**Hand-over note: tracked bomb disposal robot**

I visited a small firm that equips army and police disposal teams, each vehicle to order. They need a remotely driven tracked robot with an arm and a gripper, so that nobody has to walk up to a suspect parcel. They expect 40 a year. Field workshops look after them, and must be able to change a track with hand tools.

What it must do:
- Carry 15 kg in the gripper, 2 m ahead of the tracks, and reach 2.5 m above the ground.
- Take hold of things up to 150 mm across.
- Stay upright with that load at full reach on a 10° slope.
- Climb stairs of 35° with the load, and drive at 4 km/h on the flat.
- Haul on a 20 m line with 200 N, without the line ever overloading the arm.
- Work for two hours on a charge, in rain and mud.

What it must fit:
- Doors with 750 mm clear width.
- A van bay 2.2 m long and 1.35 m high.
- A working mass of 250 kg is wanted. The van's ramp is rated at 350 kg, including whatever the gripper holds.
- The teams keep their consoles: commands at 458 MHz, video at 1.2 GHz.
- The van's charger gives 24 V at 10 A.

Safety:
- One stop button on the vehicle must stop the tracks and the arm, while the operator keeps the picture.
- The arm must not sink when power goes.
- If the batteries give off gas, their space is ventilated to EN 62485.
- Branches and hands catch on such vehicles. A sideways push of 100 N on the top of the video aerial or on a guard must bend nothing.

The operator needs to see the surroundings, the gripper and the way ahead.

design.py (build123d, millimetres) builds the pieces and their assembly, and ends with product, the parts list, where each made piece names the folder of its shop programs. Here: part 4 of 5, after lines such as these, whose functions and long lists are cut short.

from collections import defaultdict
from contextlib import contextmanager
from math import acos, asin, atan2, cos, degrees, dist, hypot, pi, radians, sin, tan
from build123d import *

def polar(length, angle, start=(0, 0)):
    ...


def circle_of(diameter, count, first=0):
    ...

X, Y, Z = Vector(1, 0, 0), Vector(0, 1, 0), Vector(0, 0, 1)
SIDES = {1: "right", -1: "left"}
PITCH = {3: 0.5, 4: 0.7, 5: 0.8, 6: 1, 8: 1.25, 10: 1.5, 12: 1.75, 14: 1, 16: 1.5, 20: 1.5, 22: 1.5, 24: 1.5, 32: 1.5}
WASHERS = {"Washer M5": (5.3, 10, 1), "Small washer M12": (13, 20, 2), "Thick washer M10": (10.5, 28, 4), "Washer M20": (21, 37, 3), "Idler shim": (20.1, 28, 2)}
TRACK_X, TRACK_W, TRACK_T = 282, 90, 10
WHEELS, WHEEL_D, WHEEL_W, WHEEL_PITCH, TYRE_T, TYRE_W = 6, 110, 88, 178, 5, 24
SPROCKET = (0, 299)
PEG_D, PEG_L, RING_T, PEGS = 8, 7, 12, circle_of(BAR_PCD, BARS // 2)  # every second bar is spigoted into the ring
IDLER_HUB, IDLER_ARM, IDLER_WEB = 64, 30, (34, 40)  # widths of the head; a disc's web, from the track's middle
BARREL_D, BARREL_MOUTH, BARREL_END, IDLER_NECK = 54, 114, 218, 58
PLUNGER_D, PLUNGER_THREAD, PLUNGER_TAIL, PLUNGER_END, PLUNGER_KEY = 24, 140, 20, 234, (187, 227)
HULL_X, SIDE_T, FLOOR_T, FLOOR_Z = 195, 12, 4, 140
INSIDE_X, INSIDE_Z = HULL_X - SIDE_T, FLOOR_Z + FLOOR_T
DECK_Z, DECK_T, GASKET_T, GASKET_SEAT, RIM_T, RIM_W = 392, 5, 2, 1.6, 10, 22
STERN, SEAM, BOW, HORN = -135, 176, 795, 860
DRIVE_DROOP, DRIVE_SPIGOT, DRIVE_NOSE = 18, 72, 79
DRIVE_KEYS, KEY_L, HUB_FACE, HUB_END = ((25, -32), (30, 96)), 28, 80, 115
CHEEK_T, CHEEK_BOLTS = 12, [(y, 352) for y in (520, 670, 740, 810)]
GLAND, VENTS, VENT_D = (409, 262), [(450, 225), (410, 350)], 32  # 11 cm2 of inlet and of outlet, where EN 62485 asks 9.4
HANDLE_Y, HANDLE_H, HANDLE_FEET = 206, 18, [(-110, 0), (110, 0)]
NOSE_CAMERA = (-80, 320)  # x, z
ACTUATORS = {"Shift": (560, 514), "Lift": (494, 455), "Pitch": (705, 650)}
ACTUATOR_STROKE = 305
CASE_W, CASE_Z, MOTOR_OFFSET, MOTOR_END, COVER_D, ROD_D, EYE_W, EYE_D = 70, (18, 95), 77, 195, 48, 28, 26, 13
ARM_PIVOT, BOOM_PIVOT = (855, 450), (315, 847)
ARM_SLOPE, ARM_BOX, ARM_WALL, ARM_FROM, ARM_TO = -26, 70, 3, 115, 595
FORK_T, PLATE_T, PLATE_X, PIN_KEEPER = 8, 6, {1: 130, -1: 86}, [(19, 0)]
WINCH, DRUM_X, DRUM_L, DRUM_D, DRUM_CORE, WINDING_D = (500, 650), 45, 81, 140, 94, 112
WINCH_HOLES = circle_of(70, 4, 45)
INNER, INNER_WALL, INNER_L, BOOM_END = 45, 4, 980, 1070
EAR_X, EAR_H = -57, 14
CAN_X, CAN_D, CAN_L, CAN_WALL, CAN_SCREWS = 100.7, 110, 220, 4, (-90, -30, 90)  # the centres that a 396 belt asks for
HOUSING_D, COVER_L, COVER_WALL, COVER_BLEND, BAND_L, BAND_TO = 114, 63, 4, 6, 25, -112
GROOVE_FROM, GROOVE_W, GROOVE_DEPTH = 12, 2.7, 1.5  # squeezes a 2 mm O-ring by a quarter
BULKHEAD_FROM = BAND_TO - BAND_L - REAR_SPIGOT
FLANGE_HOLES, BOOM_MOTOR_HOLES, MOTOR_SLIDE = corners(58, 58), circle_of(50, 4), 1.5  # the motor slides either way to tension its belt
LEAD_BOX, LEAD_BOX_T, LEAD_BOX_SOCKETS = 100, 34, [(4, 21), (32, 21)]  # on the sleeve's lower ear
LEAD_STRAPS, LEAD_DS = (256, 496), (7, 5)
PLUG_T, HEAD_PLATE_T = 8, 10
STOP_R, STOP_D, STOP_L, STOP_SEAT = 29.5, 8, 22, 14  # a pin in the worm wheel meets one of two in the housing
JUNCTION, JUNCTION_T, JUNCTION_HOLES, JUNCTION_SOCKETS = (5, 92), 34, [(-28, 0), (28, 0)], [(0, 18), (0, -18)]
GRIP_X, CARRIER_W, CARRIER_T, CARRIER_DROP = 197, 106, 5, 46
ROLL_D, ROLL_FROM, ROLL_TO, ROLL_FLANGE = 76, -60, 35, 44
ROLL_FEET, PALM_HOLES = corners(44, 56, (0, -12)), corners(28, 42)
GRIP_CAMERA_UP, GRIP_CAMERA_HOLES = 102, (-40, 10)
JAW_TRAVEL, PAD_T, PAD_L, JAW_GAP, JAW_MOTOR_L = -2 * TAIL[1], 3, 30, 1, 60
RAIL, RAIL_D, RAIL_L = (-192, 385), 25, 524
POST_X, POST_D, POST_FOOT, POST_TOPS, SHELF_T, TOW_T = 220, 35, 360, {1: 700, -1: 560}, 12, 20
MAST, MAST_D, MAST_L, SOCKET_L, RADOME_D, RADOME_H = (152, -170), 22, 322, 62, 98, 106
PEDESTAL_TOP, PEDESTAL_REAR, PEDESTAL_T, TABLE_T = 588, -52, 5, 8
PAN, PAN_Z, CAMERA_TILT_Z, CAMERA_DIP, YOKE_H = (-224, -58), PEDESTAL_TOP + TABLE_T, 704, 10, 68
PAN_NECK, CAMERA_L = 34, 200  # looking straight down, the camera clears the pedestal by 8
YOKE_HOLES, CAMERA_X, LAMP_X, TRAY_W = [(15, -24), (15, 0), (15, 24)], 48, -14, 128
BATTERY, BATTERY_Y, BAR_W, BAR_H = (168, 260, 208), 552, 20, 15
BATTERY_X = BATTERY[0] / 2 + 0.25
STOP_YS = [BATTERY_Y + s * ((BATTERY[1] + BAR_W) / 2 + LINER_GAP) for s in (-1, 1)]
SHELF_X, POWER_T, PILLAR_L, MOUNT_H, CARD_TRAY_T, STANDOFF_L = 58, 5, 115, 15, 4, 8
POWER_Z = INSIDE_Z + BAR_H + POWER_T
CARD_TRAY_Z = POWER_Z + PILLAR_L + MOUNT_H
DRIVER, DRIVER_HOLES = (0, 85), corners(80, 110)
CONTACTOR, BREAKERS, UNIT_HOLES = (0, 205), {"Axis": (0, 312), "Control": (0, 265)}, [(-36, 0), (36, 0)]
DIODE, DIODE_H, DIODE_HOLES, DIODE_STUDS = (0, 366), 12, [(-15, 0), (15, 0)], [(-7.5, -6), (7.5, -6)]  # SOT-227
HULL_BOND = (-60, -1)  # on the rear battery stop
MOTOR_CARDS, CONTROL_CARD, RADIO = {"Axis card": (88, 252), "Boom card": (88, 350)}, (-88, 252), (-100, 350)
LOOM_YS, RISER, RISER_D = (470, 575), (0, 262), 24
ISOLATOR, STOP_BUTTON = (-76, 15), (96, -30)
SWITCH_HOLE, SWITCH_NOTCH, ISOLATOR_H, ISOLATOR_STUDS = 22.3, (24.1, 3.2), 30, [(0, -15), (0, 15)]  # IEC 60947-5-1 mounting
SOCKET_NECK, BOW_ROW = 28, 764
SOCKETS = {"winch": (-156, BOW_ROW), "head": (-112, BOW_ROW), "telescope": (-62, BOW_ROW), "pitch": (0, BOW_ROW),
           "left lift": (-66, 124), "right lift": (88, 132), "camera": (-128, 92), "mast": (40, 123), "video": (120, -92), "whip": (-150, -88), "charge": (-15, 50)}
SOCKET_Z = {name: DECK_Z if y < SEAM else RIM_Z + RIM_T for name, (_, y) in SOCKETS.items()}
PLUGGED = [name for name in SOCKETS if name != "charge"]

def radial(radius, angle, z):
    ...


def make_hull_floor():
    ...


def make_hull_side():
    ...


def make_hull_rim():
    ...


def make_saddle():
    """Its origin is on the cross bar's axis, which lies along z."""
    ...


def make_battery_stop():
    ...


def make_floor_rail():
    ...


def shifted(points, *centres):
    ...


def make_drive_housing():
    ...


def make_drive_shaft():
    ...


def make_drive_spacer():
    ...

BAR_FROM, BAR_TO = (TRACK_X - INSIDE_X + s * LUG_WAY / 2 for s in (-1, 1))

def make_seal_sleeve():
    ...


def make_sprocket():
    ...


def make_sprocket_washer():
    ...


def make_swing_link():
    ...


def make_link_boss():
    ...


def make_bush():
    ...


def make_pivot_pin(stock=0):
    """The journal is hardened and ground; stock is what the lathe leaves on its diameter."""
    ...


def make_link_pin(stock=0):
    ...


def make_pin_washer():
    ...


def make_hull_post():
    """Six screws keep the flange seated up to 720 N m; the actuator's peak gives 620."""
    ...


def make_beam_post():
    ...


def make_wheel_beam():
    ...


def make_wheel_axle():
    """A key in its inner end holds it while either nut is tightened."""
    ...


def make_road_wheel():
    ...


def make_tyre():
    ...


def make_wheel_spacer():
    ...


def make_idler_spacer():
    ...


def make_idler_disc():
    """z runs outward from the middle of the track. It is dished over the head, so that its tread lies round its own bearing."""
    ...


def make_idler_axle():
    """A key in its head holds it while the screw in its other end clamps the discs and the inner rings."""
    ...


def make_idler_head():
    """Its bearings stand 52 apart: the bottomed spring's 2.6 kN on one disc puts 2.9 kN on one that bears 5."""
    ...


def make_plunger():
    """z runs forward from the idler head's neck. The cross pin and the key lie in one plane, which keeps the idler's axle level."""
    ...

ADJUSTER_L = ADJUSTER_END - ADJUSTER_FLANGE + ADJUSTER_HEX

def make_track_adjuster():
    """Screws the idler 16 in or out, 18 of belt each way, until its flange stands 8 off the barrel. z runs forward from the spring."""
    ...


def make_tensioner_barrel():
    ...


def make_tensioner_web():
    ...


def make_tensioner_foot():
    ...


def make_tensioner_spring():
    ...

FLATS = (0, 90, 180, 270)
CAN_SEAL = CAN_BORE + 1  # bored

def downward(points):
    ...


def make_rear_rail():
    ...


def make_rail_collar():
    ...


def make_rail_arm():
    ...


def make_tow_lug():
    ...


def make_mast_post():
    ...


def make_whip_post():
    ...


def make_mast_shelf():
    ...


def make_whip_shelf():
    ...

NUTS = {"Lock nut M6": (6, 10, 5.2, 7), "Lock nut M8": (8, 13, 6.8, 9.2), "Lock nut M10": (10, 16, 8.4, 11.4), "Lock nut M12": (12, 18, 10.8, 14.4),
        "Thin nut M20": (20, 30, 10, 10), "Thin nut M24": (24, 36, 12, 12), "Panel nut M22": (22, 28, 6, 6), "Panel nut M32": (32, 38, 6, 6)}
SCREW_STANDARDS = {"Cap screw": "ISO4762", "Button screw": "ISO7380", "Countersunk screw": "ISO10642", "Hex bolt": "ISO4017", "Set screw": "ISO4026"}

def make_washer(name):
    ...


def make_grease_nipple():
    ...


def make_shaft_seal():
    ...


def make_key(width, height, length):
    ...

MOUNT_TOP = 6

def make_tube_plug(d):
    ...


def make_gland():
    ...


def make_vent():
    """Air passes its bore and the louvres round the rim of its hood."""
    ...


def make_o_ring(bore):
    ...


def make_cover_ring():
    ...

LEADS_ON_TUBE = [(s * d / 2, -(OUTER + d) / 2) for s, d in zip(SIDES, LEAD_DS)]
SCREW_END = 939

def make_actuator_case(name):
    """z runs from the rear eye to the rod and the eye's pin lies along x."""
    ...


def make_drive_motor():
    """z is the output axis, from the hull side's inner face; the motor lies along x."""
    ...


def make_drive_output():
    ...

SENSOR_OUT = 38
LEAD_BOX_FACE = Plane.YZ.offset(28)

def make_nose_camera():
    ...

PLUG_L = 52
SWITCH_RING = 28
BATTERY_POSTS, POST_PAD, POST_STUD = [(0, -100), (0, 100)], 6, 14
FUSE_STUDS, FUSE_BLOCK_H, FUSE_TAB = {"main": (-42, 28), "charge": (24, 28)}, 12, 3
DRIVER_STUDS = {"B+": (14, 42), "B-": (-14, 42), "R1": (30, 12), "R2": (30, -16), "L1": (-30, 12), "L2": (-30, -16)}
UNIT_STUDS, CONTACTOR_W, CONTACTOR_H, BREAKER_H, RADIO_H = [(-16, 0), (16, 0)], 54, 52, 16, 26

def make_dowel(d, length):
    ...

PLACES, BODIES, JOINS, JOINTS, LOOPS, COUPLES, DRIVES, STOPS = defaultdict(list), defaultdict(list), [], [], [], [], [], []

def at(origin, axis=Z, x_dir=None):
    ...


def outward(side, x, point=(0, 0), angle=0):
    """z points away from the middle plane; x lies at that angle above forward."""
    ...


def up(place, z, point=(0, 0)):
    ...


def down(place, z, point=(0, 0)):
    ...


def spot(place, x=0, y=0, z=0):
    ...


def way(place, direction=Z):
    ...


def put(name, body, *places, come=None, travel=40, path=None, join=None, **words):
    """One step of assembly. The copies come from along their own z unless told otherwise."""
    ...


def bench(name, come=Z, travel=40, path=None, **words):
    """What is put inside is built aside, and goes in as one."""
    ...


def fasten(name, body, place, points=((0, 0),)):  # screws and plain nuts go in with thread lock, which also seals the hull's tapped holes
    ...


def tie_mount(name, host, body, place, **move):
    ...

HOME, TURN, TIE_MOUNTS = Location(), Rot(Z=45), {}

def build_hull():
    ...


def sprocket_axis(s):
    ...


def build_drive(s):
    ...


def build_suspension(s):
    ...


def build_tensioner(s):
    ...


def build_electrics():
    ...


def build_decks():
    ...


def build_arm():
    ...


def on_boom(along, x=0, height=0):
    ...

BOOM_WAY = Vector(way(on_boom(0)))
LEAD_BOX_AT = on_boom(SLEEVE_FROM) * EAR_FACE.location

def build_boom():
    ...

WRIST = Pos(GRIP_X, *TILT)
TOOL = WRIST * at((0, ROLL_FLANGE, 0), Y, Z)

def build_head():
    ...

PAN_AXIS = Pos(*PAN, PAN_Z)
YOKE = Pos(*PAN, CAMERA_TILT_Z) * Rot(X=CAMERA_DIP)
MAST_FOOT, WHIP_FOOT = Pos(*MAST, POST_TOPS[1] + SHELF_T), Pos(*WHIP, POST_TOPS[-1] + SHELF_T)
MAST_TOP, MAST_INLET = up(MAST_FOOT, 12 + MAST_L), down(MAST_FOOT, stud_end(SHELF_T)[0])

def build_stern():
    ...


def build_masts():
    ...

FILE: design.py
def on_arm(along, x, height):
    """On the arm's left face, x pointing up the arm."""
    return at((x, *polar(height, 90 + ARM_SLOPE, polar(along, ARM_SLOPE, BOOM_PIVOT))), -X, (0, *polar(-1, ARM_SLOPE)))


def dress_arm():
    plugs = [Pos(*SOCKETS[name], SOCKET_Z[name] + 14) for name in PLUGGED]
    put("Cable plug", "hull", *plugs[:4], path=[15 * Z, -490 * Y, 600 * Z])
    put("Cable plug", "hull", *plugs[4:], travel=70)
    for name, height in (("telescope", -16), ("head", 19)):
        for n, along in enumerate((350, 235)):
            tie_mount(f"{name} {n}", "Arm beam-1", "arm", on_arm(along, -ARM_BOX / 2, height), path=[-12 * X, 120 * Z])


def fit_tie_mounts():
    tie_mount("telescope 2", "Boom sleeve-1", "boom", on_boom(110, -24, -36) * at((0, 0, 0), -X, Z), path=[-20 * X, 200 * BOOM_WAY])
    tie_mount("wrist 0", "Head plate-1", "inner boom", on_boom(BOOM_END + PLUG_T, 66, -8) * at((0, 0, 0), -Z, Y))
    tie_mount("wrist 1", "Wrist carrier-1", "wrist", WRIST * at((CARRIER_W / 2, -45, 0), X, -Y))
    tie_mount("pedestal", "Pedestal-1", "hull", at((PEDESTAL_T - HULL_X, 70, 560), X, Z))


def fit_coiled_leads():
    put("Cable plug", "boom", *[up(LEAD_BOX_AT * LEAD_BOX_FACE.location, 0, p) for p in LEAD_BOX_SOCKETS], travel=15)
    put("Cable plug", "inner boom", *[up(PLACES["Junction box"][0], JUNCTION_T, p) for p in JUNCTION_SOCKETS], travel=15)
    put("Lead strap", "boom", *[on_boom(along) * Rot(Z=turn) for along, turn in zip(LEAD_STRAPS, (-45, 45))], join=("tie", "Outer tube-1"), in_place="tied")


def fit_track(s, sprocket):
    with bench(f"{SIDES[s]} belt", in_place="wound"):  # endless; it goes on slack, with the adjuster screwed back
        carcass = put("Track carcass", "hull", outward(1, s * TRACK_X))
        cords = put("Track cords", "hull", outward(1, s * TRACK_X), travel=TRACK_W + 10)
        put("Track", "hull", outward(1, s * TRACK_X), join=("overmould", carcass, cords), in_place="poured")  # pressed onto both
    put("Sprocket ring", f"{SIDES[s]} track", sprocket_axis(s))
    fasten("Cap screw M4x16", f"{SIDES[s]} track", up(sprocket_axis(s), BAR_TO + RING_T), PEGS)
    number = carcass[-1]
    COUPLES.append({"follows": f"{SIDES[s]} idler", "drive": f"{SIDES[s]} track", "between": [f"Idler disc-{2 * int(number)}", sprocket], "belt": carcass})
    for k in range(WHEELS):
        tyre = f"Tyre-{2 * (WHEELS * (int(number) - 1) + k) + 1}"
        COUPLES.append({"follows": f"{SIDES[s]} wheel {k + 1}", "drive": f"{SIDES[s]} track", "between": [tyre, sprocket], "belt": carcass})


def lay_out():
    build_hull()
    build_stern()
    sprockets = {s: build_drive(s) for s in SIDES}
    for s in SIDES:
        build_tensioner(s)
        build_suspension(s)
    build_electrics()
    build_decks()
    build_arm()
    for s in SIDES:
        fit_track(s, sprockets[s])
    dress_arm()
    build_boom()
    build_head()
    build_masts()
    fit_tie_mounts()
    fit_coiled_leads()


def copies(name, piece):
    return [place * piece for place in PLACES[name]]


# Wiring
# 24 V: two 12 V 70 Ah batteries in series > main fuse 200 A on the plus post > isolator 250 A, on 35 mm2; 94 A rated, 182 A at the peaks
#   > contactor 200 A > traction driver > both track motors (10 mm2), their brakes and encoders (Micro-Fit)
#   > contactor > axis breaker 20 A > axis card and boom card (AWG12), with a fuse for each motor; the controller holds their sum to 19 A
#   > control breaker 5 A > control card (AWG18)
#   The socket for a 10 A charger has its own 15 A fuse at the plus post, and works with the isolator open.
#   The return diode across the contactor (6 mm2) takes what the motors give back to the batteries, so the rail stays within 1 V of them.
#   The minus post is bonded to the hull (16 mm2), so a fault to the hull blows a fuse and not a screen.
# 12 V, 2 x 3 A from the control card: pan-tilt head with camera and lamp; radio, transmitter and two cameras. Video runs on coax.
# 5 V, 1 A on each card: logic, encoders and potentiometers
# Axis card: both lift and both shift actuators, winch (8 A fuses). Boom card: tilt 3 A, roll 2 A, jaws 1 A, telescope 10 A, pitch 8 A.
#   Each has two cores for the motor and four for its sensor; their load brakes are mechanical.
#   Tilt, roll, jaws and telescope have absolute encoders on one RS-485 pair, twisted, screened and biased, so they know their places after a stop.
#   The head's circuits cross the telescope in the two coiled leads, from the lead box to the junction box.
# The stop button feeds the contactor's coil and the permit line, which enables the traction driver and both motor cards by wire:
#   either alone stops every drive of the tracks and the arm. The contactor's auxiliary contact shows a weld, and the control card then gives no permit.
# The permit line precharges the rail through 10 ohm on the axis card, at 2.5 A at most; the contactor closes once the rail is within 3 V of the batteries.

CONTROL, AXES, BOOM = "Control card-1", "Axis card-1", "Boom card-1"
STUDS_OPEN, CARDS_IN, BATTERIES_IN = "Rubber mount-4", "Radio-1", "Fuse block-1"
COLOURS = ("red", "black", "blue", "orange", "white", "green", "yellow", "grey", "brown", "violet")
CHANNELS = {"left lift": (AXES, 1, 6.3), "winch": (AXES, 2, 6.3), "right lift": (AXES, 3, 6.3), "left shift": (AXES, 4, 6.3), "right shift": (AXES, 5, 6.3),
            "tilt": (BOOM, 1, 2.1), "roll": (BOOM, 2, 1), "jaws": (BOOM, 3, 1), "telescope": (BOOM, 4, 7.8), "pitch": (BOOM, 5, 6.3)}  # card, channel, amps
HEAD_MOTORS, MAIN_AMPS = ("tilt", "roll", "jaws"), 94
MOTOR_CABLE, COAX, PAIR = {"kind": "6x0.75 robot cable", "d": 7.6}, {"kind": "RG179 coax", "d": 2.5}, {"kind": "2x0.14 screened twisted cable", "d": 3}
CAMERA_NETS = [("+12V_HEAD", 2.5), ("GND", 2.5), ("HEAD_A", 0), ("HEAD_B", 0), ("VIDEO1", 0), ("GND", 0)]
HARNESSES = []


def on_card(card, number, **words):
    return {"board": card, "ref": f"J{number}", "keyed": "numbered sleeve and lead length", **words}


def port(copy, by, place, **words):
    return {"on": copy, "by": by, "at": spot(place), "out": way(place), "row": way(place, X), **words}


def ring(copy, point, z, out, size=6, **words):
    return {"on": copy, "by": f"ring M{size}", "at": [*point, z], "out": list(Vector(out).normalized()), "row": list(Z), **words}


def socket_back(name):
    return port(f"Deck socket-{list(SOCKETS).index(name) + 1}", "lead", at((*SOCKETS[name], SOCKET_Z[name] - SOCKET_NECK), -Z))


def deck_plug(name, by, **words):
    socket, plug = f"Deck socket-{list(SOCKETS).index(name) + 1}", f"Cable plug-{PLUGGED.index(name) + 1}"
    return port(socket, by, at((*SOCKETS[name], SOCKET_Z[name] + 14 + PLUG_L)), drawn=plug, keyed="insert turned to its own key", **words)


def ties(d, *names):
    """Holds on those mounts, for a bundle d across."""
    return {name: {"tie": TIE_MOUNTS[name][0], "at": spot(TIE_MOUNTS[name][1], z=MOUNT_TOP + d / 2 + 0.2), "along": way(TIE_MOUNTS[name][1], X)} for name in names}


def breakout(point, along):
    return {"at": list(point), "along": list(along)}


def motor_nets(name):
    _, n, amps = CHANNELS[name]
    sensor = "ENC_" if name in (*HEAD_MOTORS, "telescope") else f"FB{n}"
    return [(f"M{n}A", amps), ("GND", 0), (f"M{n}B", amps), ("+5V", 0), (f"{sensor}A", 0), (f"{sensor}B", 0)]


def motor_plug(name):
    """Its housing goes on once the wires are through the gland, or through the socket's hole and nut."""
    return on_card(*CHANNELS[name][:2], fitted_in_place=True)


def video_nets(signal, rail="+12V_CAM", amps=0.2):
    return [(rail, amps), ("GND", amps), (signal, 0), ("GND", 0)]


def head_cores():
    """Plug, pin, net and amps of the head cable's 14 conductors; the three encoders share one supply and one pair."""
    plugs = {name: motor_nets(name) for name in HEAD_MOTORS} | {"gripper camera": video_nets("VIDEO3")}
    return [(name, pin, net, amps) for name, nets in plugs.items() for pin, (net, amps) in enumerate(nets, 1) if amps or name not in HEAD_MOTORS[1:]]


def wire(net, amps, a, pin, b, far_pin):
    return [net, f"{a}.{pin}", f"{b}.{far_pin}", f"AWG{16 if amps > 7 else 18 if amps > 3 else 22 if amps else 24} {COLOURS[pin - 1]}", amps or 0.05]


def wires(nets, a="a", b="b"):
    return [wire(net, amps, a, pin, b, pin) for pin, (net, amps) in enumerate(nets, 1)]


def screened(links):
    """Video goes with its return into a coax, and a bus into a screened pair; the rest stay single wires."""
    found, links = {"wires": [], "cables": []}, iter(links)
    for link in links:
        kind = COAX if link[0].startswith("VIDEO") else PAIR if link[0].endswith("_A") else None
        if kind:
            cores = [[net, a.split(".")[1], b.split(".")[1], size.split()[1], amps] for net, a, b, size, amps in (link, next(links))]
            found["cables"].append({**kind, "from": link[1].split(".")[0], "to": link[2].split(".")[0], "cores": cores})
        else:
            found["wires"].append(link)
    return found


def cable(kind, nets, a="a", b="b", first=1, far_first=1):
    return {**kind, "from": a, "to": b, "cores": [[net, str(k + first), str(k + far_first), COLOURS[k % len(COLOURS)], amps or 0.05] for k, (net, amps) in enumerate(nets)]}


def with_coax(kind, nets, a="a", b="b", first=1):
    """A cable, and beside it a coax for the last two nets."""
    count = len(nets) - 2
    return [cable(kind, nets[:count], a, b, first), cable(COAX, nets[count:], a, b, first + count, 1 + count)]


def harness(name, ends, *runs, cover=None, **words):
    HARNESSES.append({"name": name, "ends": ends, "runs": [{"via": run, "cover": cover} if cover else run for run in runs], **words})


def lead(name, a, b, via, **words):
    harness(name, {"a": a, "b": b}, ["a", *via, "b"], **words)


def wire_power():
    """Every stud on the power plate is bolted up before the card tray covers it."""
    top, breaker_z, contactor_z, driver_z = INSIDE_Z + BATTERY[2], POWER_Z + BREAKER_H, POWER_Z + CONTACTOR_H, POWER_Z + 30
    (plus, link_right), (minus, link_left) = (shifted(BATTERY_POSTS, (s * BATTERY_X, BATTERY_Y)) for s in SIDES)
    breaker = {name: shifted(UNIT_STUDS, point) for name, point in BREAKERS.items()}
    feed, switched = shifted(UNIT_STUDS, CONTACTOR)
    driver = dict(zip(DRIVER_STUDS, shifted(DRIVER_STUDS.values(), DRIVER)))
    fused, charging = (ring("Fuse block-1", p, top + FUSE_BLOCK_H, -Y, size, after=BATTERIES_IN) for p, size in zip(shifted(FUSE_STUDS.values(), plus), (8, 5)))
    switch_in, switch_out = (ring("Isolator-1", p, DECK_Z - DECK_T - ISOLATOR_H, X, 8, row=list(-Z)) for p in shifted(ISOLATOR_STUDS, ISOLATOR))

    def heavy(name, net, a, b, via, size="35 mm2 silicone red", amps=MAIN_AMPS, after=STUDS_OPEN, **words):
        lead(name, a, b, via, after=after, wires=[[net, "a.1", "b.1", size, amps]], **words)

    heavy("Battery link", "MID", ring("Battery-1", link_right, top + POST_PAD, -X), ring("Battery-2", link_left, top + POST_PAD, X), [155, (0, 652, 369)], after=BATTERIES_IN)
    heavy("Battery minus", "GND", ring("Battery-2", minus, top + POST_PAD, (3, -4), after=BATTERIES_IN), ring("Traction driver-1", driver["B-"], driver_z, (-3, 4)),
          [260, (-52, 410, 335), (-42, 409, 260), (-40, 398, 200), "left floor", 152, "left contactor", 76], "35 mm2 silicone black", holds=ties(10.1, "left floor", "left contactor"))
    heavy("Contactor feed", "ON", switch_out, ring("Contactor-1", feed, contactor_z, -Y, 8), [250, (-34, 40, 325), (-30, 90, 262), (-20, 150, 228)])
    heavy("Traction feed", "+24V", ring("Contactor-1", switched, contactor_z, -Y, 8), ring("Traction driver-1", driver["B+"], driver_z, Y), [62], amps=72)
    heavy("Axis feed", "+24V", ring("Contactor-1", switched, contactor_z + 3, Y, 8), ring("Axis breaker-1", breaker["Axis"][1], breaker_z, -Y), [100], "4 mm2 red", 19)
    heavy("Control feed", "ON", ring("Contactor-1", feed, contactor_z + 3, Y, 8), ring("Control breaker-1", breaker["Control"][0], breaker_z, -Y), [66], "2.5 mm2 red", 3)
    cathode, anode = shifted(DIODE_STUDS, DIODE)
    for name, net, stud, end, s in (("Diode feed", "+24V", switched, anode, 1), ("Diode return", "ON", feed, cathode, -1)):
        heavy(name, net, ring("Contactor-1", stud, contactor_z + 5, (s * 3, 4), 8), ring("Return diode-1", end, POWER_Z + DIODE_H, (s * 3, -4), 4),
              [172, (s * 46, 262, 226), (s * 40, 315, 205)], "6 mm2 silicone red", 20)
    heavy("Hull bond", "GND", ring("Battery-2", minus, top + POST_PAD + FUSE_TAB, (-3, -4), after=BATTERIES_IN),
          ring("Battery stop-1", (HULL_BOND[0], STOP_YS[0] + HULL_BOND[1]), INSIDE_Z + SIDE_T, -X), [265, (-114, 411, 335), (-118, 409, 220)], "16 mm2 silicone black", 1)
    harness("Battery plus and charging", {"main": fused, "switch": switch_in, "charge": charging, "socket": socket_back("charge"), "minus": ring("Traction driver-1", driver["B-"], driver_z + 7, (1, -1))},
            ["main", 285, (42, 412, 335), (41, 409, 260), (40, 398, 200), "right floor"], ["charge", 295, (102, 412, 340), (70, 412, 265), (42, 404, 205), "right floor"],
            ["right floor", 152, "right contactor", 89, "y"], ["y", 260, (25, 10, 300), (-20, 0, 348), "switch"], ["y", 90, "z"], ["minus", 115, (2, 108, 228), "z"], ["z", 95, "socket"],
            after=STUDS_OPEN, holds=ties(13.8, "right floor", "right contactor") | {"y": breakout((38, 130, 240), Vector(0, -4, 3).normalized()), "z": breakout((5, 80, 300), Vector(-1, -2, 2).normalized())},
            wires=[["FUSED", "main.1", "switch.1", "35 mm2 silicone red", MAIN_AMPS], ["CHARGE", "charge.1", "socket.1", "2.5 mm2 red", 10], ["GND", "minus.1", "socket.2", "2.5 mm2 black", 10]])
    harness("Card supply", {"minus": ring("Traction driver-1", driver["B-"], driver_z + 4, -Y), "axis": ring("Axis breaker-1", breaker["Axis"][0], breaker_z, Y),
                            "control": ring("Control breaker-1", breaker["Control"][1], breaker_z, X),
                            "one": on_card(AXES, 6, after=CARDS_IN), "two": on_card(BOOM, 6, after=CARDS_IN), "card": on_card(CONTROL, 1, after=CARDS_IN)},
            ["minus", 230, (-8, 98, 218), (-2, 125, 243), (0, 165, 246), (0, 225, 248), "low"],
            ["axis", 155, (-14, 338, 205), (-5, 290, 238), "low"], ["control", 125, (40, 268, 200), (20, 266, 235), "low"],
            ["low", 52, "high"], ["high", 110, (8, 250, 364), (28, 222, 364), "one"], ["high", 115, (8, 276, 364), (28, 305, 364), "two"], ["high", 110, (-14, 252, 360), (-46, 224, 356), "card"],
            after=STUDS_OPEN, holds={"low": breakout((*RISER, 285), Z), "high": breakout((*RISER, 335), Z)},
            wires=[w for card in ("one", "two") for w in (["+24V", "axis.1", f"{card}.2", "AWG12 silicone red", 13], ["GND", "minus.1", f"{card}.1", "AWG12 silicone black", 13])]
            + [["+24V", "control.1", "card.1", "AWG18 red", 3], ["GND", "minus.1", "card.2", "AWG18 black", 3]])
    for k, (s, side) in enumerate(SIDES.items(), 1):
        motor, letter = f"Drive gearmotor-{k}", side[0].upper()
        slant = Vector(-0.6 * s, *polar(0.8, -90 - DRIVE_DROOP))
        for pole, along, colour in ((1, 114, "red"), (2, 84, "blue")):
            heavy(f"{side.title()} motor lead {pole}", f"{letter}{pole}", port(motor, "lead", at(Vector(s * 127, *polar(along, -DRIVE_DROOP, SPROCKET)) + 50 * slant, slant, Y - slant * slant.Y)),
                  ring("Traction driver-1", driver[f"{letter}{pole}"], driver_z, s * X), [72], f"10 mm2 silicone {colour}", 36)
        lead(f"{side.title()} brake and encoder", port(motor, "lead", at((s * 102, *polar(292, -DRIVE_DROOP, SPROCKET)), -s * X)),
             port("Traction driver-1", "Micro-Fit 2x3", at((s * 26, DRIVER[1] + 50, POWER_Z + 16), Y), keyed="lead length"), [145, (s * 55, 262, 190), f"{side} brake", 48],
             after=STUDS_OPEN, cover="sleeve", holds=ties(5, f"{side} brake"),
             wires=wires([("BRAKE", 0.6), ("GND", 0.6), ("+5V", 0), ("GND", 0), ("A", 0), ("B", 0)]))


MAST_NETS = video_nets("VIDEO", "+12V", 0.7)


def wire_hull():
    bus, radio_z = [("GND", 0), ("BUS_A", 0), ("BUS_B", 0), ("PERMIT", 0.3)], CARD_TRAY_Z + CARD_TRAY_T
    for name, a, b, via, nets in (
        ("Stop loop", on_card(CONTROL, 2), port("Stop button-1", "screw", at((*STOP_BUTTON, DECK_Z - 36), -Z), pitch=6), [75, "stop", 280, (10, 70, 345), (60, -10, 332), (88, -32, 342)], [("+24V", 0.3), ("STOP", 0.3)]),
        ("Contactor coil", on_card(CONTROL, 3), port("Contactor-1", "lead", at((0, CONTACTOR[1] - 20, POWER_Z + CONTACTOR_H))), [180, (-40, 200, 342), (-22, 184, 300)], [("STOP", 0.3), ("COIL", 0.3), ("CLOSED", 0), ("GND", 0)]),
        ("Traction link", on_card(CONTROL, 4), port("Traction driver-1", "JST XH 4", at((0, DRIVER[1] - 25, POWER_Z + 30))), [265, (-66, 198, 336), (-30, 120, 300), (0, 62, 240)], [("GND", 0), ("DRIVE_TX", 0), ("DRIVE_RX", 0), ("PERMIT", 0)]),
        ("Axis bus 1", on_card(CONTROL, 5), on_card(AXES, 7), [180, (-5, 240, 338), (60, 232, 340), (108, 218, 338)], bus),
        ("Axis bus 2", on_card(AXES, 8), on_card(BOOM, 7), [155, (144, 226, 336), (158, 285, 332), (134, 310, 338)], bus),
        ("Radio link", on_card(CONTROL, 6), port("Radio-1", "JST XH 4", at((RADIO[0], RADIO[1] - 20, radio_z + RADIO_H))), [75, (-100, 308, 348)], [("+12V", 0.3), ("GND", 0.3), ("RADIO_TX", 0), ("RADIO_RX", 0)]),
    ):
        lead(name, a, b, via, after=BATTERIES_IN, cover="twisted", wires=wires(nets), holds=ties(4, *(stop for stop in via if isinstance(stop, str))))
    lead("Camera head tail", on_card(CONTROL, 7), socket_back("camera"), [75, "camera", 115, (-128, 112, 340)], after=BATTERIES_IN, cover="braid", holds=ties(6, "camera"), **screened(wires(CAMERA_NETS)))
    harness("Transmitter tail", {"a": on_card(CONTROL, 8), "power": socket_back("mast"), "video": socket_back("video")}, ["a", 75, "transmitter", 95, (-60, 150, 355), "y"], ["y", 85, (34, 128, 346), "power"],
            ["y", 330, (50, 100, 345), (60, -40, 345), (105, -88, 346), "video"], after=BATTERIES_IN, holds=ties(4.5, "transmitter") | {"y": breakout((-10, 142, 348), X)}, cover="braid",
            wires=wires(MAST_NETS[:2], b="power"), cables=[cable(COAX, MAST_NETS[2:], b="video", first=3)])
    lead("Aerial tail", port("Radio-1", "SMA", at((RADIO[0] - 30, RADIO[1] - 22, radio_z + 18), -X)), socket_back("whip"), [185, (-170, 305, 322), "aerial", 290, (-150, 20, 364), (-150, -62, 348)],
         after=BATTERIES_IN, holds=ties(2.5, "aerial"), cables=[{"kind": "RG316 coax", "d": 2.5, "from": "a", "to": "b"}])
    for name, via in (("left lift", [145, (34, 266, 356), "left lift", 120, (-45, 130, 342)]), ("right lift", [135, (88, 266, 358), "right lift", 85, (88, 145, 350)])):
        lead(f"{name.capitalize()} tail", motor_plug(name), socket_back(name), via, after=BATTERIES_IN, cover="braid", holds=ties(6, name), wires=wires(motor_nets(name)))
    names = ("telescope", "pitch")
    harness("Right loom", {**{name: motor_plug(name) for name in names}, **{f"{name} socket": socket_back(name) for name in names}},
            ["telescope", 105, (122, 400, 360), "y"], ["pitch", 85, (146, 400, 358), "y"], ["y", 30.5, "right loom 0", 108, "right loom 1", 240, (160, 700, 356), "z"], ["z", 105, (20, 760, 332), "pitch socket"],
            ["z", 170, (20, 740, 328), (-40, 752, 334), "telescope socket"], after=BATTERIES_IN, cover="braid",
            holds=ties(9, "right loom 0", "right loom 1") | {"y": breakout((172, 440, 363), Y), "z": breakout((80, 750, 332), -X)},
            **screened(w for name in names for w in wires(motor_nets(name), name, f"{name} socket")))
    pins = {str(k + 1): [*p, SOCKET_Z["head"] - SOCKET_NECK] for k, p in enumerate(shifted(circle_of(14, 12) + circle_of(4, 2), SOCKETS["head"]))}
    harness("Left loom", {**{name: motor_plug(name) for name in (*HEAD_MOTORS, "winch")}, "winch socket": socket_back("winch"),
                          "gripper camera": on_card(CONTROL, 10, fitted_in_place=True), "driving camera": on_card(CONTROL, 9, fitted_in_place=True),
                          "head socket": socket_back("head") | {"pins": pins}, "nose": port("Driving camera-1", "M8 4", at((NOSE_CAMERA[0], BOW - 18, NOSE_CAMERA[1]), -Y))},
            ["tilt", 70, (22, 380, 360), "motors"], ["roll", 95, (44, 388, 360), "motors"], ["jaws", 125, (68, 394, 360), "motors"], ["winch", 150, (58, 305, 354), (30, 362, 358), "motors"], ["motors", 95, "y"],
            ["gripper camera", 150, (-38, 310, 350), "y"], ["driving camera", 140, (-58, 310, 350), "y"], ["y", 125, (-150, 425, 372), "left loom 0", 108, "left loom 1", 110, "z"],
            ["z", 110, (-164, 740, 338), "winch socket"], ["z", 145, (-150, 725, 338), (-120, 755, 332), "head socket"], ["z", 165, (-150, 715, 325), (-105, 705, 315), "nose"],
            after=BATTERIES_IN, cover="braid",
            holds=ties(11, "left loom 0", "left loom 1") | {"motors": breakout((-10, 384, 362), -X), "y": breakout((-100, 388, 366), -X), "z": breakout((-174, 680, 360), Y)},
            **screened([wire(net, amps, plug, pin, "head socket", k) for k, (plug, pin, net, amps) in enumerate(head_cores(), 1)]
                       + wires(motor_nets("winch"), "winch", "winch socket") + wires(video_nets("VIDEO2"), "driving camera", "nose")))

def wire_chassis():
    for k, (s, side) in enumerate(SIDES.items(), 1):
        inside = [270, (150, 410, 298), (154, 398, 350), (152, 335, 368)] if s > 0 else [440, (-150, 410, 298), (-132, 404, 352), (0, 340, 374), (85, 303, 370)]
        lead(f"{side.title()} shift cable", port(f"Shift actuator-{k}", "lead", up(PLACES["Shift actuator"][k - 1], MOTOR_END, (0, MOTOR_OFFSET))),
             motor_plug(f"{side} shift"), [140, (s * 282, 394, 262), "gland", *inside], after=BATTERIES_IN,
             holds={"gland": {"by": f"Cable gland-{k}", "at": [s * (HULL_X + 8), *GLAND], "along": list(-s * X)}}, cables=[cable(MOTOR_CABLE, motor_nets(f"{side} shift"))])
        lead(f"{side.title()} lift cable", deck_plug(f"{side} lift", "M17 6"), port(f"Lift actuator-{k}", "lead", PLACES["Lift actuator"][k - 1] * at((s * CASE_W / 2, MOTOR_OFFSET, 38), s * X)),
             [268, (s * 105, 160, 530), (s * 170, 220, 540)], cables=[cable(MOTOR_CABLE, motor_nets(f"{side} lift"))])
    lead("Camera head cable", deck_plug("camera", "M17 6"), port("Pan-tilt base-1", "lead", PAN_AXIS * radial(40, -45, 12).location), [125, (-150, 82, 510), "pedestal", 290, (-140, -10, 560), (-125, -80, 580), (-160, -112, 604)],
         cover="sleeve", holds=ties(8, "pedestal"), cables=with_coax({"kind": "4x0.34 screened cable", "d": 5}, CAMERA_NETS))
    tray = up(YOKE, YOKE_H + 33)
    lead("Overview camera lead", port("Pan-tilt yoke-1", "lead", YOKE * at((51.5, 39, 12), Y)), port("Overview camera-1", "M8 4", tray * at((CAMERA_X, CAMERA_L / 2, 0), Y)),
         [225, spot(YOKE, 56, 125, 22), spot(YOKE, 54, 172, 62)], cables=[cable({"kind": "4x0.14 screened cable", "d": 4.5}, video_nets("VIDEO1", "+12V_HEAD", 0.5))])
    lead("Lamp lead", port("Pan-tilt yoke-1", "lead", YOKE * at((51.5, 36.5, 40), Y)), port("Lamp-1", "M8 3", tray * at((LAMP_X, 60, 0), Y)),
         [205, spot(YOKE, 40, 105, 44), spot(YOKE, 5, 140, 76)], cables=[cable({"kind": "2x0.34 cable", "d": 4.5}, [("LAMP", 0.9), ("GND", 0.9)])])
    lead("Aerial lead", deck_plug("whip", "BNC"), port("Whip aerial-1", "BNC", down(WHIP_FOOT, -14)), [270, (-152, -122, 502), (-155, -165, 484), (-157, -208, 472)],
         cables=[{"kind": "RG58 coax", "d": 5, "from": "a", "to": "b"}])
    harness("Mast cables", {"power": deck_plug("mast", "M17 3", fitted_in_place=True), "video": deck_plug("video", "BNC", fitted_in_place=True), "b": port("Video transmitter-1", "lead", down(MAST_TOP, 6))},
            ["power", 490, (48, 100, 570), (95, -10, 610), (135, -120, 600), "bush"], ["video", 255, (135, -130, 560), "bush"], ["bush", 360, (*MAST, 900), "b"],
            holds={"bush": {"by": "Cable bush-1", "at": spot(MAST_INLET, z=-4), "along": list(Z)}},
            cables=[cable({"kind": "2x0.34 cable", "d": 4.5}, MAST_NETS[:2], "b", "power"), cable({"kind": "mini RG59 coax", "d": 4}, MAST_NETS[2:], "b", "video", 3)])


def by_boom(along, x, height):
    return spot(on_boom(along, x, height))


def wire_arm():  # the leads over the lift and pitch joints are plain loops and not coiled
    lead("Winch cable", deck_plug("winch", "M17 6"), port("Winch gearmotor-1", "M17 6", outward(-1, PLATE_X[-1], WINCH)),
         [580, (-160, 730, 520), (-180, 630, 510), (-220, 520, 540), (-220, 485, 625)], cables=[cable(MOTOR_CABLE, motor_nets("winch"))])
    lead("Drum sensor lead", port("Drum sensor-1", "lead", outward(1, PLATE_X[1] + PLATE_T + SENSOR_OUT, WINCH)), port("Winch gearmotor-1", "M8 4", at((24, WINCH[0] + 52, WINCH[1]), Y)),
         [470, (210, 525, 660), (205, 565, 708), (170, 575, 762), (120, 578, 772), (80, 598, 735), (55, 630, 675)],
         cables=[cable({"kind": "4x0.14 grey cable", "d": 4.5}, [net for net in motor_nets("winch") if not net[1]])])
    lead("Pitch cable", deck_plug("pitch", "M17 6"), port("Pitch actuator-1", "lead", PLACES["Pitch actuator"][0] * at((-MOTOR_OFFSET - CASE_W / 2, 0, 38), -X)),
         [500, (0, 800, 515), (-10, 880, 510), (-45, 950, 490), (-80, 1020, 505)], cables=[cable(MOTOR_CABLE, motor_nets("pitch"))])
    lead("Telescope cable", deck_plug("telescope", "M17 6", fitted_in_place=True), port("Boom motor-1", "lead", on_boom(BULKHEAD_FROM + 168, CAN_X)),
         [450, (-62, 795, 520), (-62, 850, 590), (-55, 770, 650), "telescope 0", 116, "telescope 1", 440, (-62, 360, 775), (-64, 285, 850), (-50, 350, 912), "telescope 2",
          450, by_boom(235, -45, -55), by_boom(285, 20, -62), by_boom(225, 92, -8), "gland", 108],
         holds=ties(8, "telescope 0", "telescope 1", "telescope 2") | {"gland": {"by": "Cable gland-3", "at": by_boom(BAND_TO + CAN_L + 14, CAN_X, 0), "along": list(-BOOM_WAY)}},
         cables=[cable({"kind": "4x1 + 1x2x0.25 robot cable with a screened twisted pair", "d": 8}, motor_nets("telescope"))])
    box, head_nets = BOOM_END + PLUG_T - JUNCTION_T / 2, [core[2:] for core in head_cores()]
    lead("Head cable", deck_plug("head", "M23 14"), port("Lead box-1", "M23 14", LEAD_BOX_AT * at((-28, 18, 18), -X), after="Lead strap-2"),
         [465, (-115, 790, 520), (-120, 845, 605), (-80, 770, 680), "head 0", 116, "head 1", 560, (-85, 370, 800), (-100, 250, 860)],
         after=TIE_MOUNTS["head 1"][0], cover="braid", holds=ties(11, "head 0", "head 1"), cables=with_coax({"kind": "6x2x0.25 robot cable of screened twisted pairs", "d": 7.9}, head_nets))
    lead("Tilt motor lead", port("Junction box-1", "screw", on_boom(box, 8, 128) * Rot(X=90)), port("Tilt gearmotor-1", "lead", on_boom(box - 8, 78, 116) * at((0, 0, 0), (-3, -4, 0))),
         [105, by_boom(box - 4, 38, 152)], cables=[cable({"kind": "3x2x0.25 cable of screened twisted pairs", "d": 5}, motor_nets("tilt"))])
    harness("Wrist cables", {"a": port("Junction box-1", "screw", at(by_boom(box, 27, 70), X)), "roll": port("Roll gearmotor-1", "lead", WRIST * at((-10, ROLL_FROM, 8), -Y)),
                             "camera": port("Gripper camera-1", "lead", WRIST * at((12, ROLL_FROM, GRIP_CAMERA_UP), -Y))},
            ["a", 100, by_boom(box, 57, 50), "wrist 0", 370, by_boom(box - 10, 120, -75), by_boom(box + 10, 240, -75), spot(WRIST, 105, -10, -40), "wrist 1"],
            ["wrist 1", 160, spot(WRIST, 30, -108, 6), "roll"], ["wrist 1", 190, spot(WRIST, 44, -112, 52), "camera"], cover="braid", holds=ties(8.5, "wrist 0", "wrist 1"),
            cables=[cable({"kind": "4x2x0.14 robot cable of screened twisted pairs", "d": 5.4}, motor_nets("roll") + head_nets[8:10], "a", "roll"),
                    *with_coax({"kind": "2x0.14 robot cable", "d": 3.2}, video_nets("VIDEO3"), "a", "camera", 9)])
    lead("Slip ring tail", port("Roll gearmotor flange-1", "lead", TOOL * at((17.5, 0, -75), -X)), port("Jaw motor-1", "JST GH 6", down(TOOL, -JAW_MOTOR_L)),
         [74, spot(TOOL, 0, 11, -76), spot(TOOL, -12, 0, -77), spot(TOOL, -2, -12, -77), spot(TOOL, 3, -4, -75)], after="Gripper camera-1", cover="twisted",
         wires=[[*core[:3], f"AWG28 {colour}", core[4]] for core, colour in zip(wires(motor_nets("jaws")), COLOURS)])


def harnesses():
    wire_power()
    wire_hull()
    wire_chassis()
    wire_arm()
    return HARNESSES


def coil(d, turns, phase, *spine):
    """Quarter turns of a helix round a curve by the boom, each with its direction."""
    curve, count, points = Edge.make_spline([by_boom(*p) for p in spine]), round(4 * turns), []
    for k in range(count + 1):
        axis = curve % (k / count)
        frame, angle = at(curve @ (k / count), axis, X - axis * axis.X), phase + 90 * k
        points.append(["boom", spot(frame, *polar(d / 2, angle)), way(frame, Vector(*polar(pi * d, angle + 90), curve.length / turns).normalized())])
    return points


def coiled_leads():
    """Two bought retractile leads from the lead box to the junction box, which stretch with the telescope: 5x2x0.25, each twisted pair screened, for the
    three motors and their encoders, and coax with a supply pair for the camera."""
    lying = [coil(64, 3.5, 135, (290, -4, 74), (376, 0, 80), (462, 4, 74)), coil(20, 12, 90, (280, -20, 46), (376, 0, 76), (472, 20, 46))]
    hanging = [coil(84, 5.75, 90, (550, 22, -58), (550, 22, -230)),
               coil(22, 38, 90, (534, 28, -48), (530, 12, -120), (531, 11, -205), (550, 22, -255), (569, 33, -205), (570, 33, -120), (580, 42, -40))]
    plugs, leads = [up(place, PLUG_L) for place in PLACES["Cable plug"][-4:]], []
    for k, d in enumerate(LEAD_DS):
        first, second = (["boom", spot(strap, *LEADS_ON_TUBE[k]), list(BOOM_WAY)] for strap in PLACES["Lead strap"])
        over_ear = [["boom", by_boom(*p)] for p in ((204 + 10 * k, -84 - 2 * k, 10 - 2 * k), (222 + 8 * k, -52, 23 - 2 * k))]
        over_collar = [["boom", by_boom(*p)] for p in ((642 - 14 * k, 46, 20), (700, 8 - 8 * k, 49))]
        return_leg = [] if k else [["boom", by_boom(*p)] for p in ((598, 44, -215), (618, 48, -110))]
        leads.append({"d": d, "finish": "black rubber", "through": [["boom", spot(plugs[k]), list(BOOM_WAY)], *over_ear, first, *lying[k], second, ["boom", by_boom(520 + 8 * k, 44 - 2 * k, 4 + 2 * k)], *hanging[k], *return_leg, *over_collar,
                                                                    ["inner boom", spot(plugs[2 + k]), list(BOOM_WAY)]]})
    return leads


# What each piece is made of, or bought as

GREEN, BLACK, OLIVE, PALE = "#2c452b paint", "#1b1c20 paint", "#2a322b paint", "#d2d2c8 paint"
SHEET, ALLOY, PROFILE = "aluminium 5052-H32", "aluminium 6061-T6", "aluminium 6063-T6"
MILD, STRONG, TOUGH, STAINLESS = "mild steel S235", "structural steel S355", "alloy steel 42CrMo4", "stainless steel 304"
MADE = {
    (SHEET, GREEN): ["Hull floor", "Hull side", "Hull rim", "Rear deck", "Front deck", "Gusset", "Wrist carrier"],
    (SHEET, BLACK): ["Pedestal", "Pedestal top", "Camera tray", "Camera hood"],
    (SHEET, "#55566a paint"): ["Sleeve shield"],
    (ALLOY, GREEN): ["Saddle", "Battery stop", "Floor rail", "Head plate"],
    (ALLOY, "#5f8556 paint"): ["Mast", "Mast socket", "Antenna base"],
    (ALLOY, OLIVE): ["Drive housing", "Sprocket", "Sprocket ring", "Road wheel", "Idler disc", "Idler head"],
    (ALLOY, BLACK): ["Winch drum", "Cradle", "Outer tube", "Mouth band", "Tube flange", "Belt cover", "Motor can", "Can lid", "Head plug", "Tilt housing", "Tilt cover", "Worm cap"],
    (ALLOY, "#26282d anodised aluminium"): ["Inner tube", "Palm"],
    (ALLOY, "aluminium"): ["Bulkhead", "Power plate", "Card tray"],
    (PROFILE, BLACK): ["Boom sleeve", "Boom collar"],
    (STRONG, GREEN): ["Cheek", "Arm plate"],
    (STRONG, BLACK): ["Cross bar", "Lift bar", "Lift bar end", "Torque tube", "Arm beam", "Arm web", "Fork plate", "Pitch lever", "Wheel beam", "Swing link", "Link boss", "Finger"],
    (MILD, GREEN): ["Winch guard"],
    (MILD, BLACK): ["Beam cap", "Tensioner foot", "Tensioner web", "Tensioner barrel", "Rear rail", "Rail collar", "Rail arm", "Tow lug", "Mast post", "Whip post", "Mast shelf", "Whip shelf", "Battery strap", "Finger shoe"],
    (TOUGH, "zinc steel"): ["Drive shaft", "Pivot pin", "Link pin", "Plunger", "Hull post", "Beam post", "Pitch post", "Boom pin", "Wheel axle", "Idler axle", "Tilt shaft"],
    (STAINLESS, "stainless steel"): ["Drive spacer", "Seal sleeve", "Sprocket washer", "Pin washer", "Tilt washer", "Wheel spacer", "Idler spacer", "Drum pin", "Bearing plate"],
    ("spring steel", "blackened steel"): ["Tensioner spring"],
    ("phosphor bronze", "bronze"): ["Bush", "Track adjuster", "Crosshead"],
    ("acetal (POM)", "black plastic"): ["Front guide", "Piston", "Screw steady"],
    ("acetal (POM)", "white plastic"): ["Radome"],
    ("rubber NR", "#38373a rubber"): ["Track", "Track carcass", "Tyre", "Finger pad", "Hook pad"],
    ("rubber EPDM", "black rubber"): ["Deck gasket"],
    ("FR4", "green plastic"): ["Axis card", "Boom card", "Control card"],
}


def threads(d, points, z0, z1, male=False, place=HOME):
    return [{"male": male, "d": d, "pitch": PITCH[d], "from": spot(place, x, y, z0), "to": spot(place, x, y, z1)} for x, y in points]


CENTRE = [(0, 0)]
PAN_TILT = "servo pan-tilt head 12 V 15 W, a worm geared motor on each axis, IP68, RS-485"


def unit(what, finish, *parts):
    """A bought unit: each part is its name, its grams and its threads."""
    return {name: {"bought": what, "finish": finish, "grams": grams, **({"threads": cut[0]} if cut else {})} for name, grams, *cut in parts}


def pieces():
    found = {name: {"folder": name.lower().replace(" ", "_"), "material": material, "finish": finish} for (material, finish), names in MADE.items() for name in names}
    found["Plunger"]["threads"] = threads(PLUNGER_D, CENTRE, IDLER_NECK - PLUNGER_THREAD, 0, True)
    found["Track adjuster"]["threads"] = threads(PLUNGER_D, CENTRE, 0, ADJUSTER_L)
    for name in PLACES:
        kind, _, size = name.partition(" M")
        if name in NUTS:
            found[name] = {"bought": f"ISO7040 M{size}" if kind == "Lock nut" else f"ISO4035 M{size}x1.5"}
        elif name in WASHERS:
            found[name] = {"bought": f"ISO7089 M{size}"}
        elif kind in SCREW_STANDARDS:
            found[name] = {"bought": f"{SCREW_STANDARDS[kind]} M{size}"}
    for number in ("6002", "6004", "6202"):
        found |= {f"Bearing {number} {ring}": {"bought": f"BEARING {number}"} for ring in ("outer", "inner")}
    for name, (closed, _) in ACTUATORS.items():
        what = f"ball screw linear actuator 24 V 150 W, {6 if name == 'Pitch' else 4.5} kN, stroke {ACTUATOR_STROKE}, closed {closed}, with load brake, end switches and potentiometer"
        found |= unit(what, "#33373d paint" if name == "Shift" else BLACK, (f"{name} actuator", 3600 + 2 * closed), (f"{name} actuator rod", 2 * closed))
    for entry in (
        unit("sealed ball bearing 6206-2RS, 30 x 62 x 16", "steel", ("Bearing 6206 outer", 135), ("Bearing 6206 inner", 65)),
        unit("sealed angular contact ball bearing 7201-2RS, 12 x 32 x 10", "steel", ("Bearing 7201 outer", 25), ("Bearing 7201 inner", 12)),
        unit("double-lip shaft seal NBR 40 x 62 x 7", "black rubber", ("Shaft seal", 18)),
        unit("parallel key DIN 6885 A 8 x 7 x 28", "steel", ("Key 8x7", 12)),
        unit("parallel key DIN 6885 A 6 x 6 x 25", "steel", ("Key 6x6", 7)),
        unit("parallel key DIN 6885 A 6 x 6 x 40", "steel", ("Plunger key", 11)),
        unit("parallel key DIN 6885 A 4 x 4 x 16", "steel", ("Key 4x4", 2)),
        unit("shoulder screw ISO 7379 13 x 40, M10, class 12.9", "zinc steel", ("Shoulder screw", 66, threads(10, CENTRE, -40, -56, True))),
        unit("double-end stud M8 x 226", "zinc steel", ("Battery rod", 88, threads(8, CENTRE, -20, 0, True) + threads(8, CENTRE, -210, -226, True))),
        unit("hexagon spacer M6 x 115, male and female", "aluminium", ("Tray pillar", 45, threads(6, CENTRE, 0, -16, True) + threads(6, CENTRE, PILLAR_L, PILLAR_L - 12))),
        unit("hexagon spacer M3 x 8, male and female", "brass", ("Standoff", 2, threads(3, CENTRE, 0, -6, True) + threads(3, CENTRE, STANDOFF_L, STANDOFF_L - 6))),
        unit("anti-vibration mount 20 x 15, M6", "black plastic", ("Rubber mount", 16, threads(6, CENTRE, 0, -10, True) + threads(6, CENTRE, MOUNT_H, MOUNT_H - 10))),
        unit("self-sealing button screw M6 x 16, O-ring under the head", "stainless steel", ("Deck screw", 4, threads(6, CENTRE, 0, -16, True))),
        unit("saddle washer M10 for a 30 bar", "zinc steel", ("Saddle washer", 12)),
        unit("self-adhesive EPDM foam strip 12 x 4", "black foam", ("Battery liner", 3)),
        unit("weld-on eye, forged S355, eye 29", BLACK, ("Fairlead", 52)),
        unit("sealed spherical plain bearing GE 17 UK-2RS, PTFE lined, 17 x 30 x 14", "steel", ("Pivot bearing outer", 20), ("Pivot bearing inner", 21)),
        unit("enclosed friction slip hub (torque limiter) set to 12 N m, keyed bore 20, flanged", "steel", ("Slip hub", 290), ("Slip hub flange", 520)),
        unit("diametral sensor magnet 6 x 2.5", "steel", ("Drum magnet", 0.5)),
        unit("hardened washer DIN 6340, 10.5 x 28 x 4, 350 HV", "zinc steel", ("Thick washer M10", 17)),
        unit("support washer DIN 988 S, 20 x 28 x 2", "steel", ("Idler shim", 5)),
        unit("bow handle, 220 between centres, M6", BLACK, ("Hatch handle", 110, threads(6, HANDLE_FEET, 0, 14))),
        unit("cable tie 4.8 wide, nylon", "white plastic", ("Mast tie", 1)),
        unit("insulating boot for an M6 battery terminal, EPDM", "black rubber", ("Terminal boot", 9)),
        unit("clip-on insulating cover for the fuse block, PP", "#a01818 plastic", ("Fuse hood", 22)),
        unit("Schottky diode module 100 V 160 A, SOT-227, insulated base", "black plastic", ("Return diode", 30)),
        unit("louvred labyrinth vent M32 with sealing washer, 5.7 cm2 free, IP55", "black plastic", ("Vent", 18, threads(VENT_D, CENTRE, 0, -SIDE_T - 7, True))),
        *(unit(f"panel nut M{d} x 1.5, nylon", "black plastic", (f"Panel nut M{d}", 3, threads(d, CENTRE, 0, 6))) for d in (22, VENT_D)),
        unit("small washer ISO 7092, 13 x 20 x 2, 300 HV", "zinc steel", ("Small washer M12", 3)),
        unit("grease nipple DIN 71412 A, M6", "zinc steel", ("Grease nipple", 3, threads(6, CENTRE, 0, -5.5, True))),
        unit("O-ring 165 x 2, NBR", "black rubber", ("Cover O-ring", 2)),
        unit("heavy cable tie 9 wide, nylon", "white plastic", ("Lead strap", 4)),
        unit("open grommet EPDM, for a 24 hole in 4 sheet", "black rubber", ("Grommet", 3)),
        unit("ribbed cable bush EPDM, for an 11 bore", "black rubber", ("Cable bush", 1)),
        unit("endless band of rubberised aramid cord, 86 x 2 x 2,755, 40 kN", "#38373a rubber", ("Track cords", 590)),
        unit("bonded cable tie mount 19 x 19, nylon", "black plastic", ("Tie mount", 1)),
        unit("ribbed tube plug 25 x 3, LDPE", "black plastic", ("Rail plug", 3)),
        unit("ribbed tube plug 35 x 3, LDPE", "black plastic", ("Post plug", 6)),
        unit("indexing clamp lever M8 x 28", BLACK, ("Clamp lever", 120, threads(8, CENTRE, 0, -2 * EAR_H, True))),
        unit("toothed pulley GT3 3M, 100 teeth, keyed bore 12", "aluminium", ("Screw pulley", 290)),
        unit("toothed pulley GT3 3M, 20 teeth, bore 8", "steel", ("Motor pulley", 40, threads(4, CENTRE, 0, -6, place=radial(10, 0, 20).location))),
        unit("toothed belt GT3 396-3M-15", "black rubber", ("Toothed belt", 22)),
        unit("lead screw Tr20 x 4 with machined ends and bronze nut", "steel", ("Lead screw", 1900, threads(10, CENTRE, -25, -39, True) + threads(10, CENTRE, SCREW_END + 13, SCREW_END + 27, True)),
             ("Lead nut", 130, [t for a in FLATS for t in threads(4, CENTRE, 0, -4.9, place=radial(15, a, 20).location)])),
        unit("bevel geared motor 24 V 750 W, 23:1, hollow shaft 25, with spring brake and encoder", BLACK, ("Drive gearmotor", 11000), ("Drive gearmotor output", 600)),
        unit("planetary winch geared motor 24 V 120 W, 100:1, with load brake and sensor input", "#23262f paint", ("Winch gearmotor", 3600, threads(6, WINCH_HOLES, 0, 12)), ("Winch gearmotor shaft", 150)),
        unit("magnetic turns sensor 5 V, M12 barrel", "stainless steel", ("Drum sensor", 55, threads(12, CENTRE, 14, -22, True))),
        unit("braided HMPE tow line 3 mm, 23 m", "#9a8f80 fabric", ("Winch line", 120)),
        unit("DC motor 24 V 150 W, 2000 rpm, IP65, with multi-turn absolute encoder", BLACK, ("Boom motor", 2900, threads(5, BOOM_MOTOR_HOLES, 0, 10)), ("Boom motor shaft", 22)),
        *(unit("worm gear set 40:1, module 2, with machined ends: hardened and ground worm, throated CuSn12 wheel", finish, part)
          for finish, part in (("steel", ("Worm", 270)), ("bronze", ("Worm wheel", 810)))),
        unit("planetary geared motor 24 V 40 W, 25:1, sealed, with load brake and multi-turn absolute encoder", "#c4c0b4 paint", ("Tilt gearmotor", 950), ("Tilt gearmotor shaft", 30)),
        unit("hollow-shaft geared motor 24 V 20 W, 400:1, with load brake, absolute encoder and slip ring", BLACK,
             ("Roll gearmotor", 950, threads(5, downward(ROLL_FEET), 0, -10, place=at((0, CARRIER_DROP, 0), Y))), ("Roll gearmotor flange", 160, threads(5, PALM_HOLES, ROLL_FLANGE, ROLL_FLANGE - 8.5))),
        unit("spindle geared motor 24 V 20 W, M8 spindle on thrust bearings, 4 kN, with multi-turn absolute encoder", "steel", ("Jaw motor", 330, threads(3, [(-11, 0), (11, 0)], 0, -7)), ("Jaw motor spindle", 30, threads(8, CENTRE, 10, 72, True))),
        unit(PAN_TILT, BLACK, ("Pan-tilt base", 450)),
        unit(PAN_TILT, PALE, ("Pan-tilt body", 1550), ("Pan-tilt yoke", 300, threads(5, YOKE_HOLES, YOKE_H, YOKE_H - 8))),
        unit("zoom camera 12 V 5 W in a sealed case", "#66758a paint", ("Overview camera", 750, threads(5, [(0, -50), (0, 50)], 0, 10))),
        unit("LED spot lamp 12 V 10 W", BLACK, ("Lamp", 280, threads(5, [(0, -50), (0, 50)], 0, 10))),
        unit("LED spot lamp 12 V 10 W", "#ffe2cf plastic", ("Lamp glass", 20)),
        unit("colour camera 12 V 2 W in a sealed case", BLACK, ("Gripper camera", 300, threads(5, [(0, z) for z in GRIP_CAMERA_HOLES], 27, 17, place=Plane.YZ.location))),
        unit("wide-angle camera 12 V 2 W, M20 neck with O-ring", BLACK, ("Driving camera", 80, threads(20, CENTRE, 0, -18, True))),
        unit("video transmitter 1.2 GHz with antenna, 12 V 8 W", "aluminium", ("Video transmitter", 220, threads(16, CENTRE, 0, -12, True))),
        unit("whip aerial 458 MHz, M12 base", BLACK, ("Whip aerial", 70, threads(12, CENTRE, 0, -14, True))),
        unit("radio modem 458 MHz, 12 V 3 W", "aluminium", ("Radio", 180)),
        unit("junction box with a motor socket, a coaxial camera socket, a terminal strip and three glands", "#4a4c55 plastic",
             ("Junction box", 170, threads(14, JUNCTION_SOCKETS, JUNCTION_T, JUNCTION_T - 10))),
        unit("junction box with an M23 inlet, a motor socket and a coaxial camera socket", "black plastic", ("Lead box", 140, threads(14, LEAD_BOX_SOCKETS, 0, -10, place=LEAD_BOX_FACE.location))),
        unit("sealed circular panel socket, M20 jam nut", "#8c8570 paint", ("Deck socket", 30, threads(20, CENTRE, 0, -SOCKET_NECK, True) + threads(14, CENTRE, 14, 4))),
        unit("sealed circular cable plug with boot", "black plastic", ("Cable plug", 45, threads(14, CENTRE, 0, -9, True))),
        unit("sealing cap for the panel socket", "black plastic", ("Socket cap", 6, threads(14, CENTRE, 0, -9, True))),
        unit("battery isolator switch 24 V 250 A, M8 studs", "black plastic", ("Isolator", 260, threads(22, CENTRE, 0, 12, True)), ("Isolator knob", 40, threads(22, CENTRE, 0, 14))),
        unit("latching stop button 24 V 3 A", "#a01818 plastic", ("Stop button", 40, threads(22, CENTRE, -DECK_T, -20, True))),
        unit("sealed lead-acid battery 12 V 70 Ah, with handle", "#55585c plastic", ("Battery", 24000, threads(6, BATTERY_POSTS, BATTERY[2] + POST_PAD, BATTERY[2] + POST_PAD + POST_STUD, True))),
        unit("two-channel traction motor driver 24 V, 2 x 80 A, with brake outputs and a wired enable input", "aluminium", ("Traction driver", 450)),
        unit("sealed contactor 24 V 200 A, with auxiliary contact", "black plastic", ("Contactor", 430)),
        unit("battery-top fuse block with a 200 A main fuse and a 15 A charging fuse", "black plastic", ("Fuse block", 130)),
        *(unit(f"sealed self-resetting circuit breaker {amps} A", "black plastic", (f"{name} breaker", 45)) for name, amps in (("Axis", 20), ("Control", 5))),
    ):
        found |= entry
    found["Fairlead"]["material"] = STRONG
    standard = {"Cable gland": "GLAND M16", "Finger pin": "ISO2338 8x28", "Stop pin": f"ISO2338 {STOP_D}x{STOP_L}", "Dowel": "ISO2338 6x20",
                "Idler dowel": f"ISO2338 6x{IDLER_ARM}", "Cheek dowel": f"ISO2338 8x{SIDE_T + CHEEK_T}",
                "O-ring": "ORING 22x2", "Switch O-ring": f"ORING {SWITCH_RING}x2", "Can O-ring": "ORING 98x2", "Gasket washer": "ISO7089 M6"}
    return found | {name: {"bought": what} for name, what in standard.items()}


if __name__ == "__main__":
    lay_out()
    assembly = Compound(children=[
        *copies("Hull floor", make_hull_floor()),  # Hull floor
        *copies("Hull side", make_hull_side()),  # Hull side
        *copies("Battery stop", make_battery_stop()),  # Battery stop
        *copies("Floor rail", make_floor_rail()),  # Floor rail
        *copies("Hull rim", make_hull_rim()),  # Hull rim
        *copies("Saddle", make_saddle()),  # Saddle
        *copies("Pivot pin", make_pivot_pin()),  # Pivot pin
        *copies("Link pin", make_link_pin()),  # Link pin
        *copies("Hull post", make_hull_post()),  # Hull post
        *copies("Cable gland", make_gland()),  # Cable gland
        *copies("Vent", make_vent()),  # Vent
        *copies("O-ring", make_o_ring(22)),  # O-ring
        *copies("Switch O-ring", make_o_ring(SWITCH_RING)),  # Switch O-ring
        *copies("Can O-ring", make_o_ring(CAN_SEAL - GROOVE_DEPTH - 2)),  # Can O-ring
        *copies("Cover O-ring", make_cover_ring()),  # Cover O-ring
        *copies("Driving camera", make_nose_camera()),  # Driving camera
        *copies("Rear rail", make_rear_rail()),  # Rear rail
        *copies("Rail collar", make_rail_collar()),  # Rail collar
        *copies("Rail arm", make_rail_arm()),  # Rail arm
        *copies("Mast post", make_mast_post()),  # Mast post
        *copies("Mast shelf", make_mast_shelf()),  # Mast shelf
        *copies("Tow lug", make_tow_lug()),  # Tow lug
        *copies("Whip post", make_whip_post()),  # Whip post
        *copies("Whip shelf", make_whip_shelf()),  # Whip shelf
        *copies("Rail plug", make_tube_plug(RAIL_D)),  # Rail plug
        *copies("Post plug", make_tube_plug(POST_D)),  # Post plug
        *copies("Drive housing", make_drive_housing()),  # Drive housing
        *copies("Drive spacer", make_drive_spacer()),  # Drive spacer
        *copies("Drive shaft", make_drive_shaft()),  # Drive shaft
        *copies("Seal sleeve", make_seal_sleeve()),  # Seal sleeve
        *copies("Shaft seal", make_shaft_seal()),  # Shaft seal
        *copies("Key 8x7", make_key(8, 7, KEY_L)),  # Key 8x7
        *copies("Drive gearmotor", make_drive_motor()),  # Drive gearmotor
        *copies("Drive gearmotor output", make_drive_output()),  # Drive gearmotor output
        *copies("Sprocket", make_sprocket()),  # Sprocket
        *copies("Sprocket washer", make_sprocket_washer()),  # Sprocket washer
        *copies("Tensioner foot", make_tensioner_foot()),  # Tensioner foot
        *copies("Tensioner web", make_tensioner_web()),  # Tensioner web
        *copies("Tensioner barrel", make_tensioner_barrel()),  # Tensioner barrel
        *copies("Tensioner spring", make_tensioner_spring()),  # Tensioner spring
        *copies("Idler head", make_idler_head()),  # Idler head
        *copies("Idler shim", make_washer("Idler shim")),  # Idler shim
        *copies("Idler dowel", make_dowel(6, IDLER_ARM)),  # Idler dowel
        *copies("Plunger", make_plunger()),  # Plunger
        *copies("Track adjuster", make_track_adjuster()),  # Track adjuster
        *copies("Plunger key", make_key(6, 6, PLUNGER_KEY[1] - PLUNGER_KEY[0])),  # Plunger key
        *copies("Dowel", make_dowel(6, 20)),  # Dowel
        *copies("Idler spacer", make_idler_spacer()),  # Idler spacer
        *copies("Idler disc", make_idler_disc()),  # Idler disc
        *copies("Idler axle", make_idler_axle()),  # Idler axle
        *copies("Wheel beam", make_wheel_beam()),  # Wheel beam
        *copies("Wheel axle", make_wheel_axle()),  # Wheel axle
        *copies("Beam post", make_beam_post()),  # Beam post
        *copies("Road wheel", make_road_wheel()),  # Road wheel
        *copies("Tyre", make_tyre()),  # Tyre
        *copies("Wheel spacer", make_wheel_spacer()),  # Wheel spacer
        *copies("Swing link", make_swing_link()),  # Swing link
        *copies("Link boss", make_link_boss()),  # Link boss
        *copies("Bush", make_bush()),  # Bush
        *copies("Grease nipple", make_grease_nipple()),  # Grease nipple
        *copies("Pin washer", make_pin_washer()),  # Pin washer
        *copies("Shift actuator", make_actuator_case("Shift")),  # Shift actuator
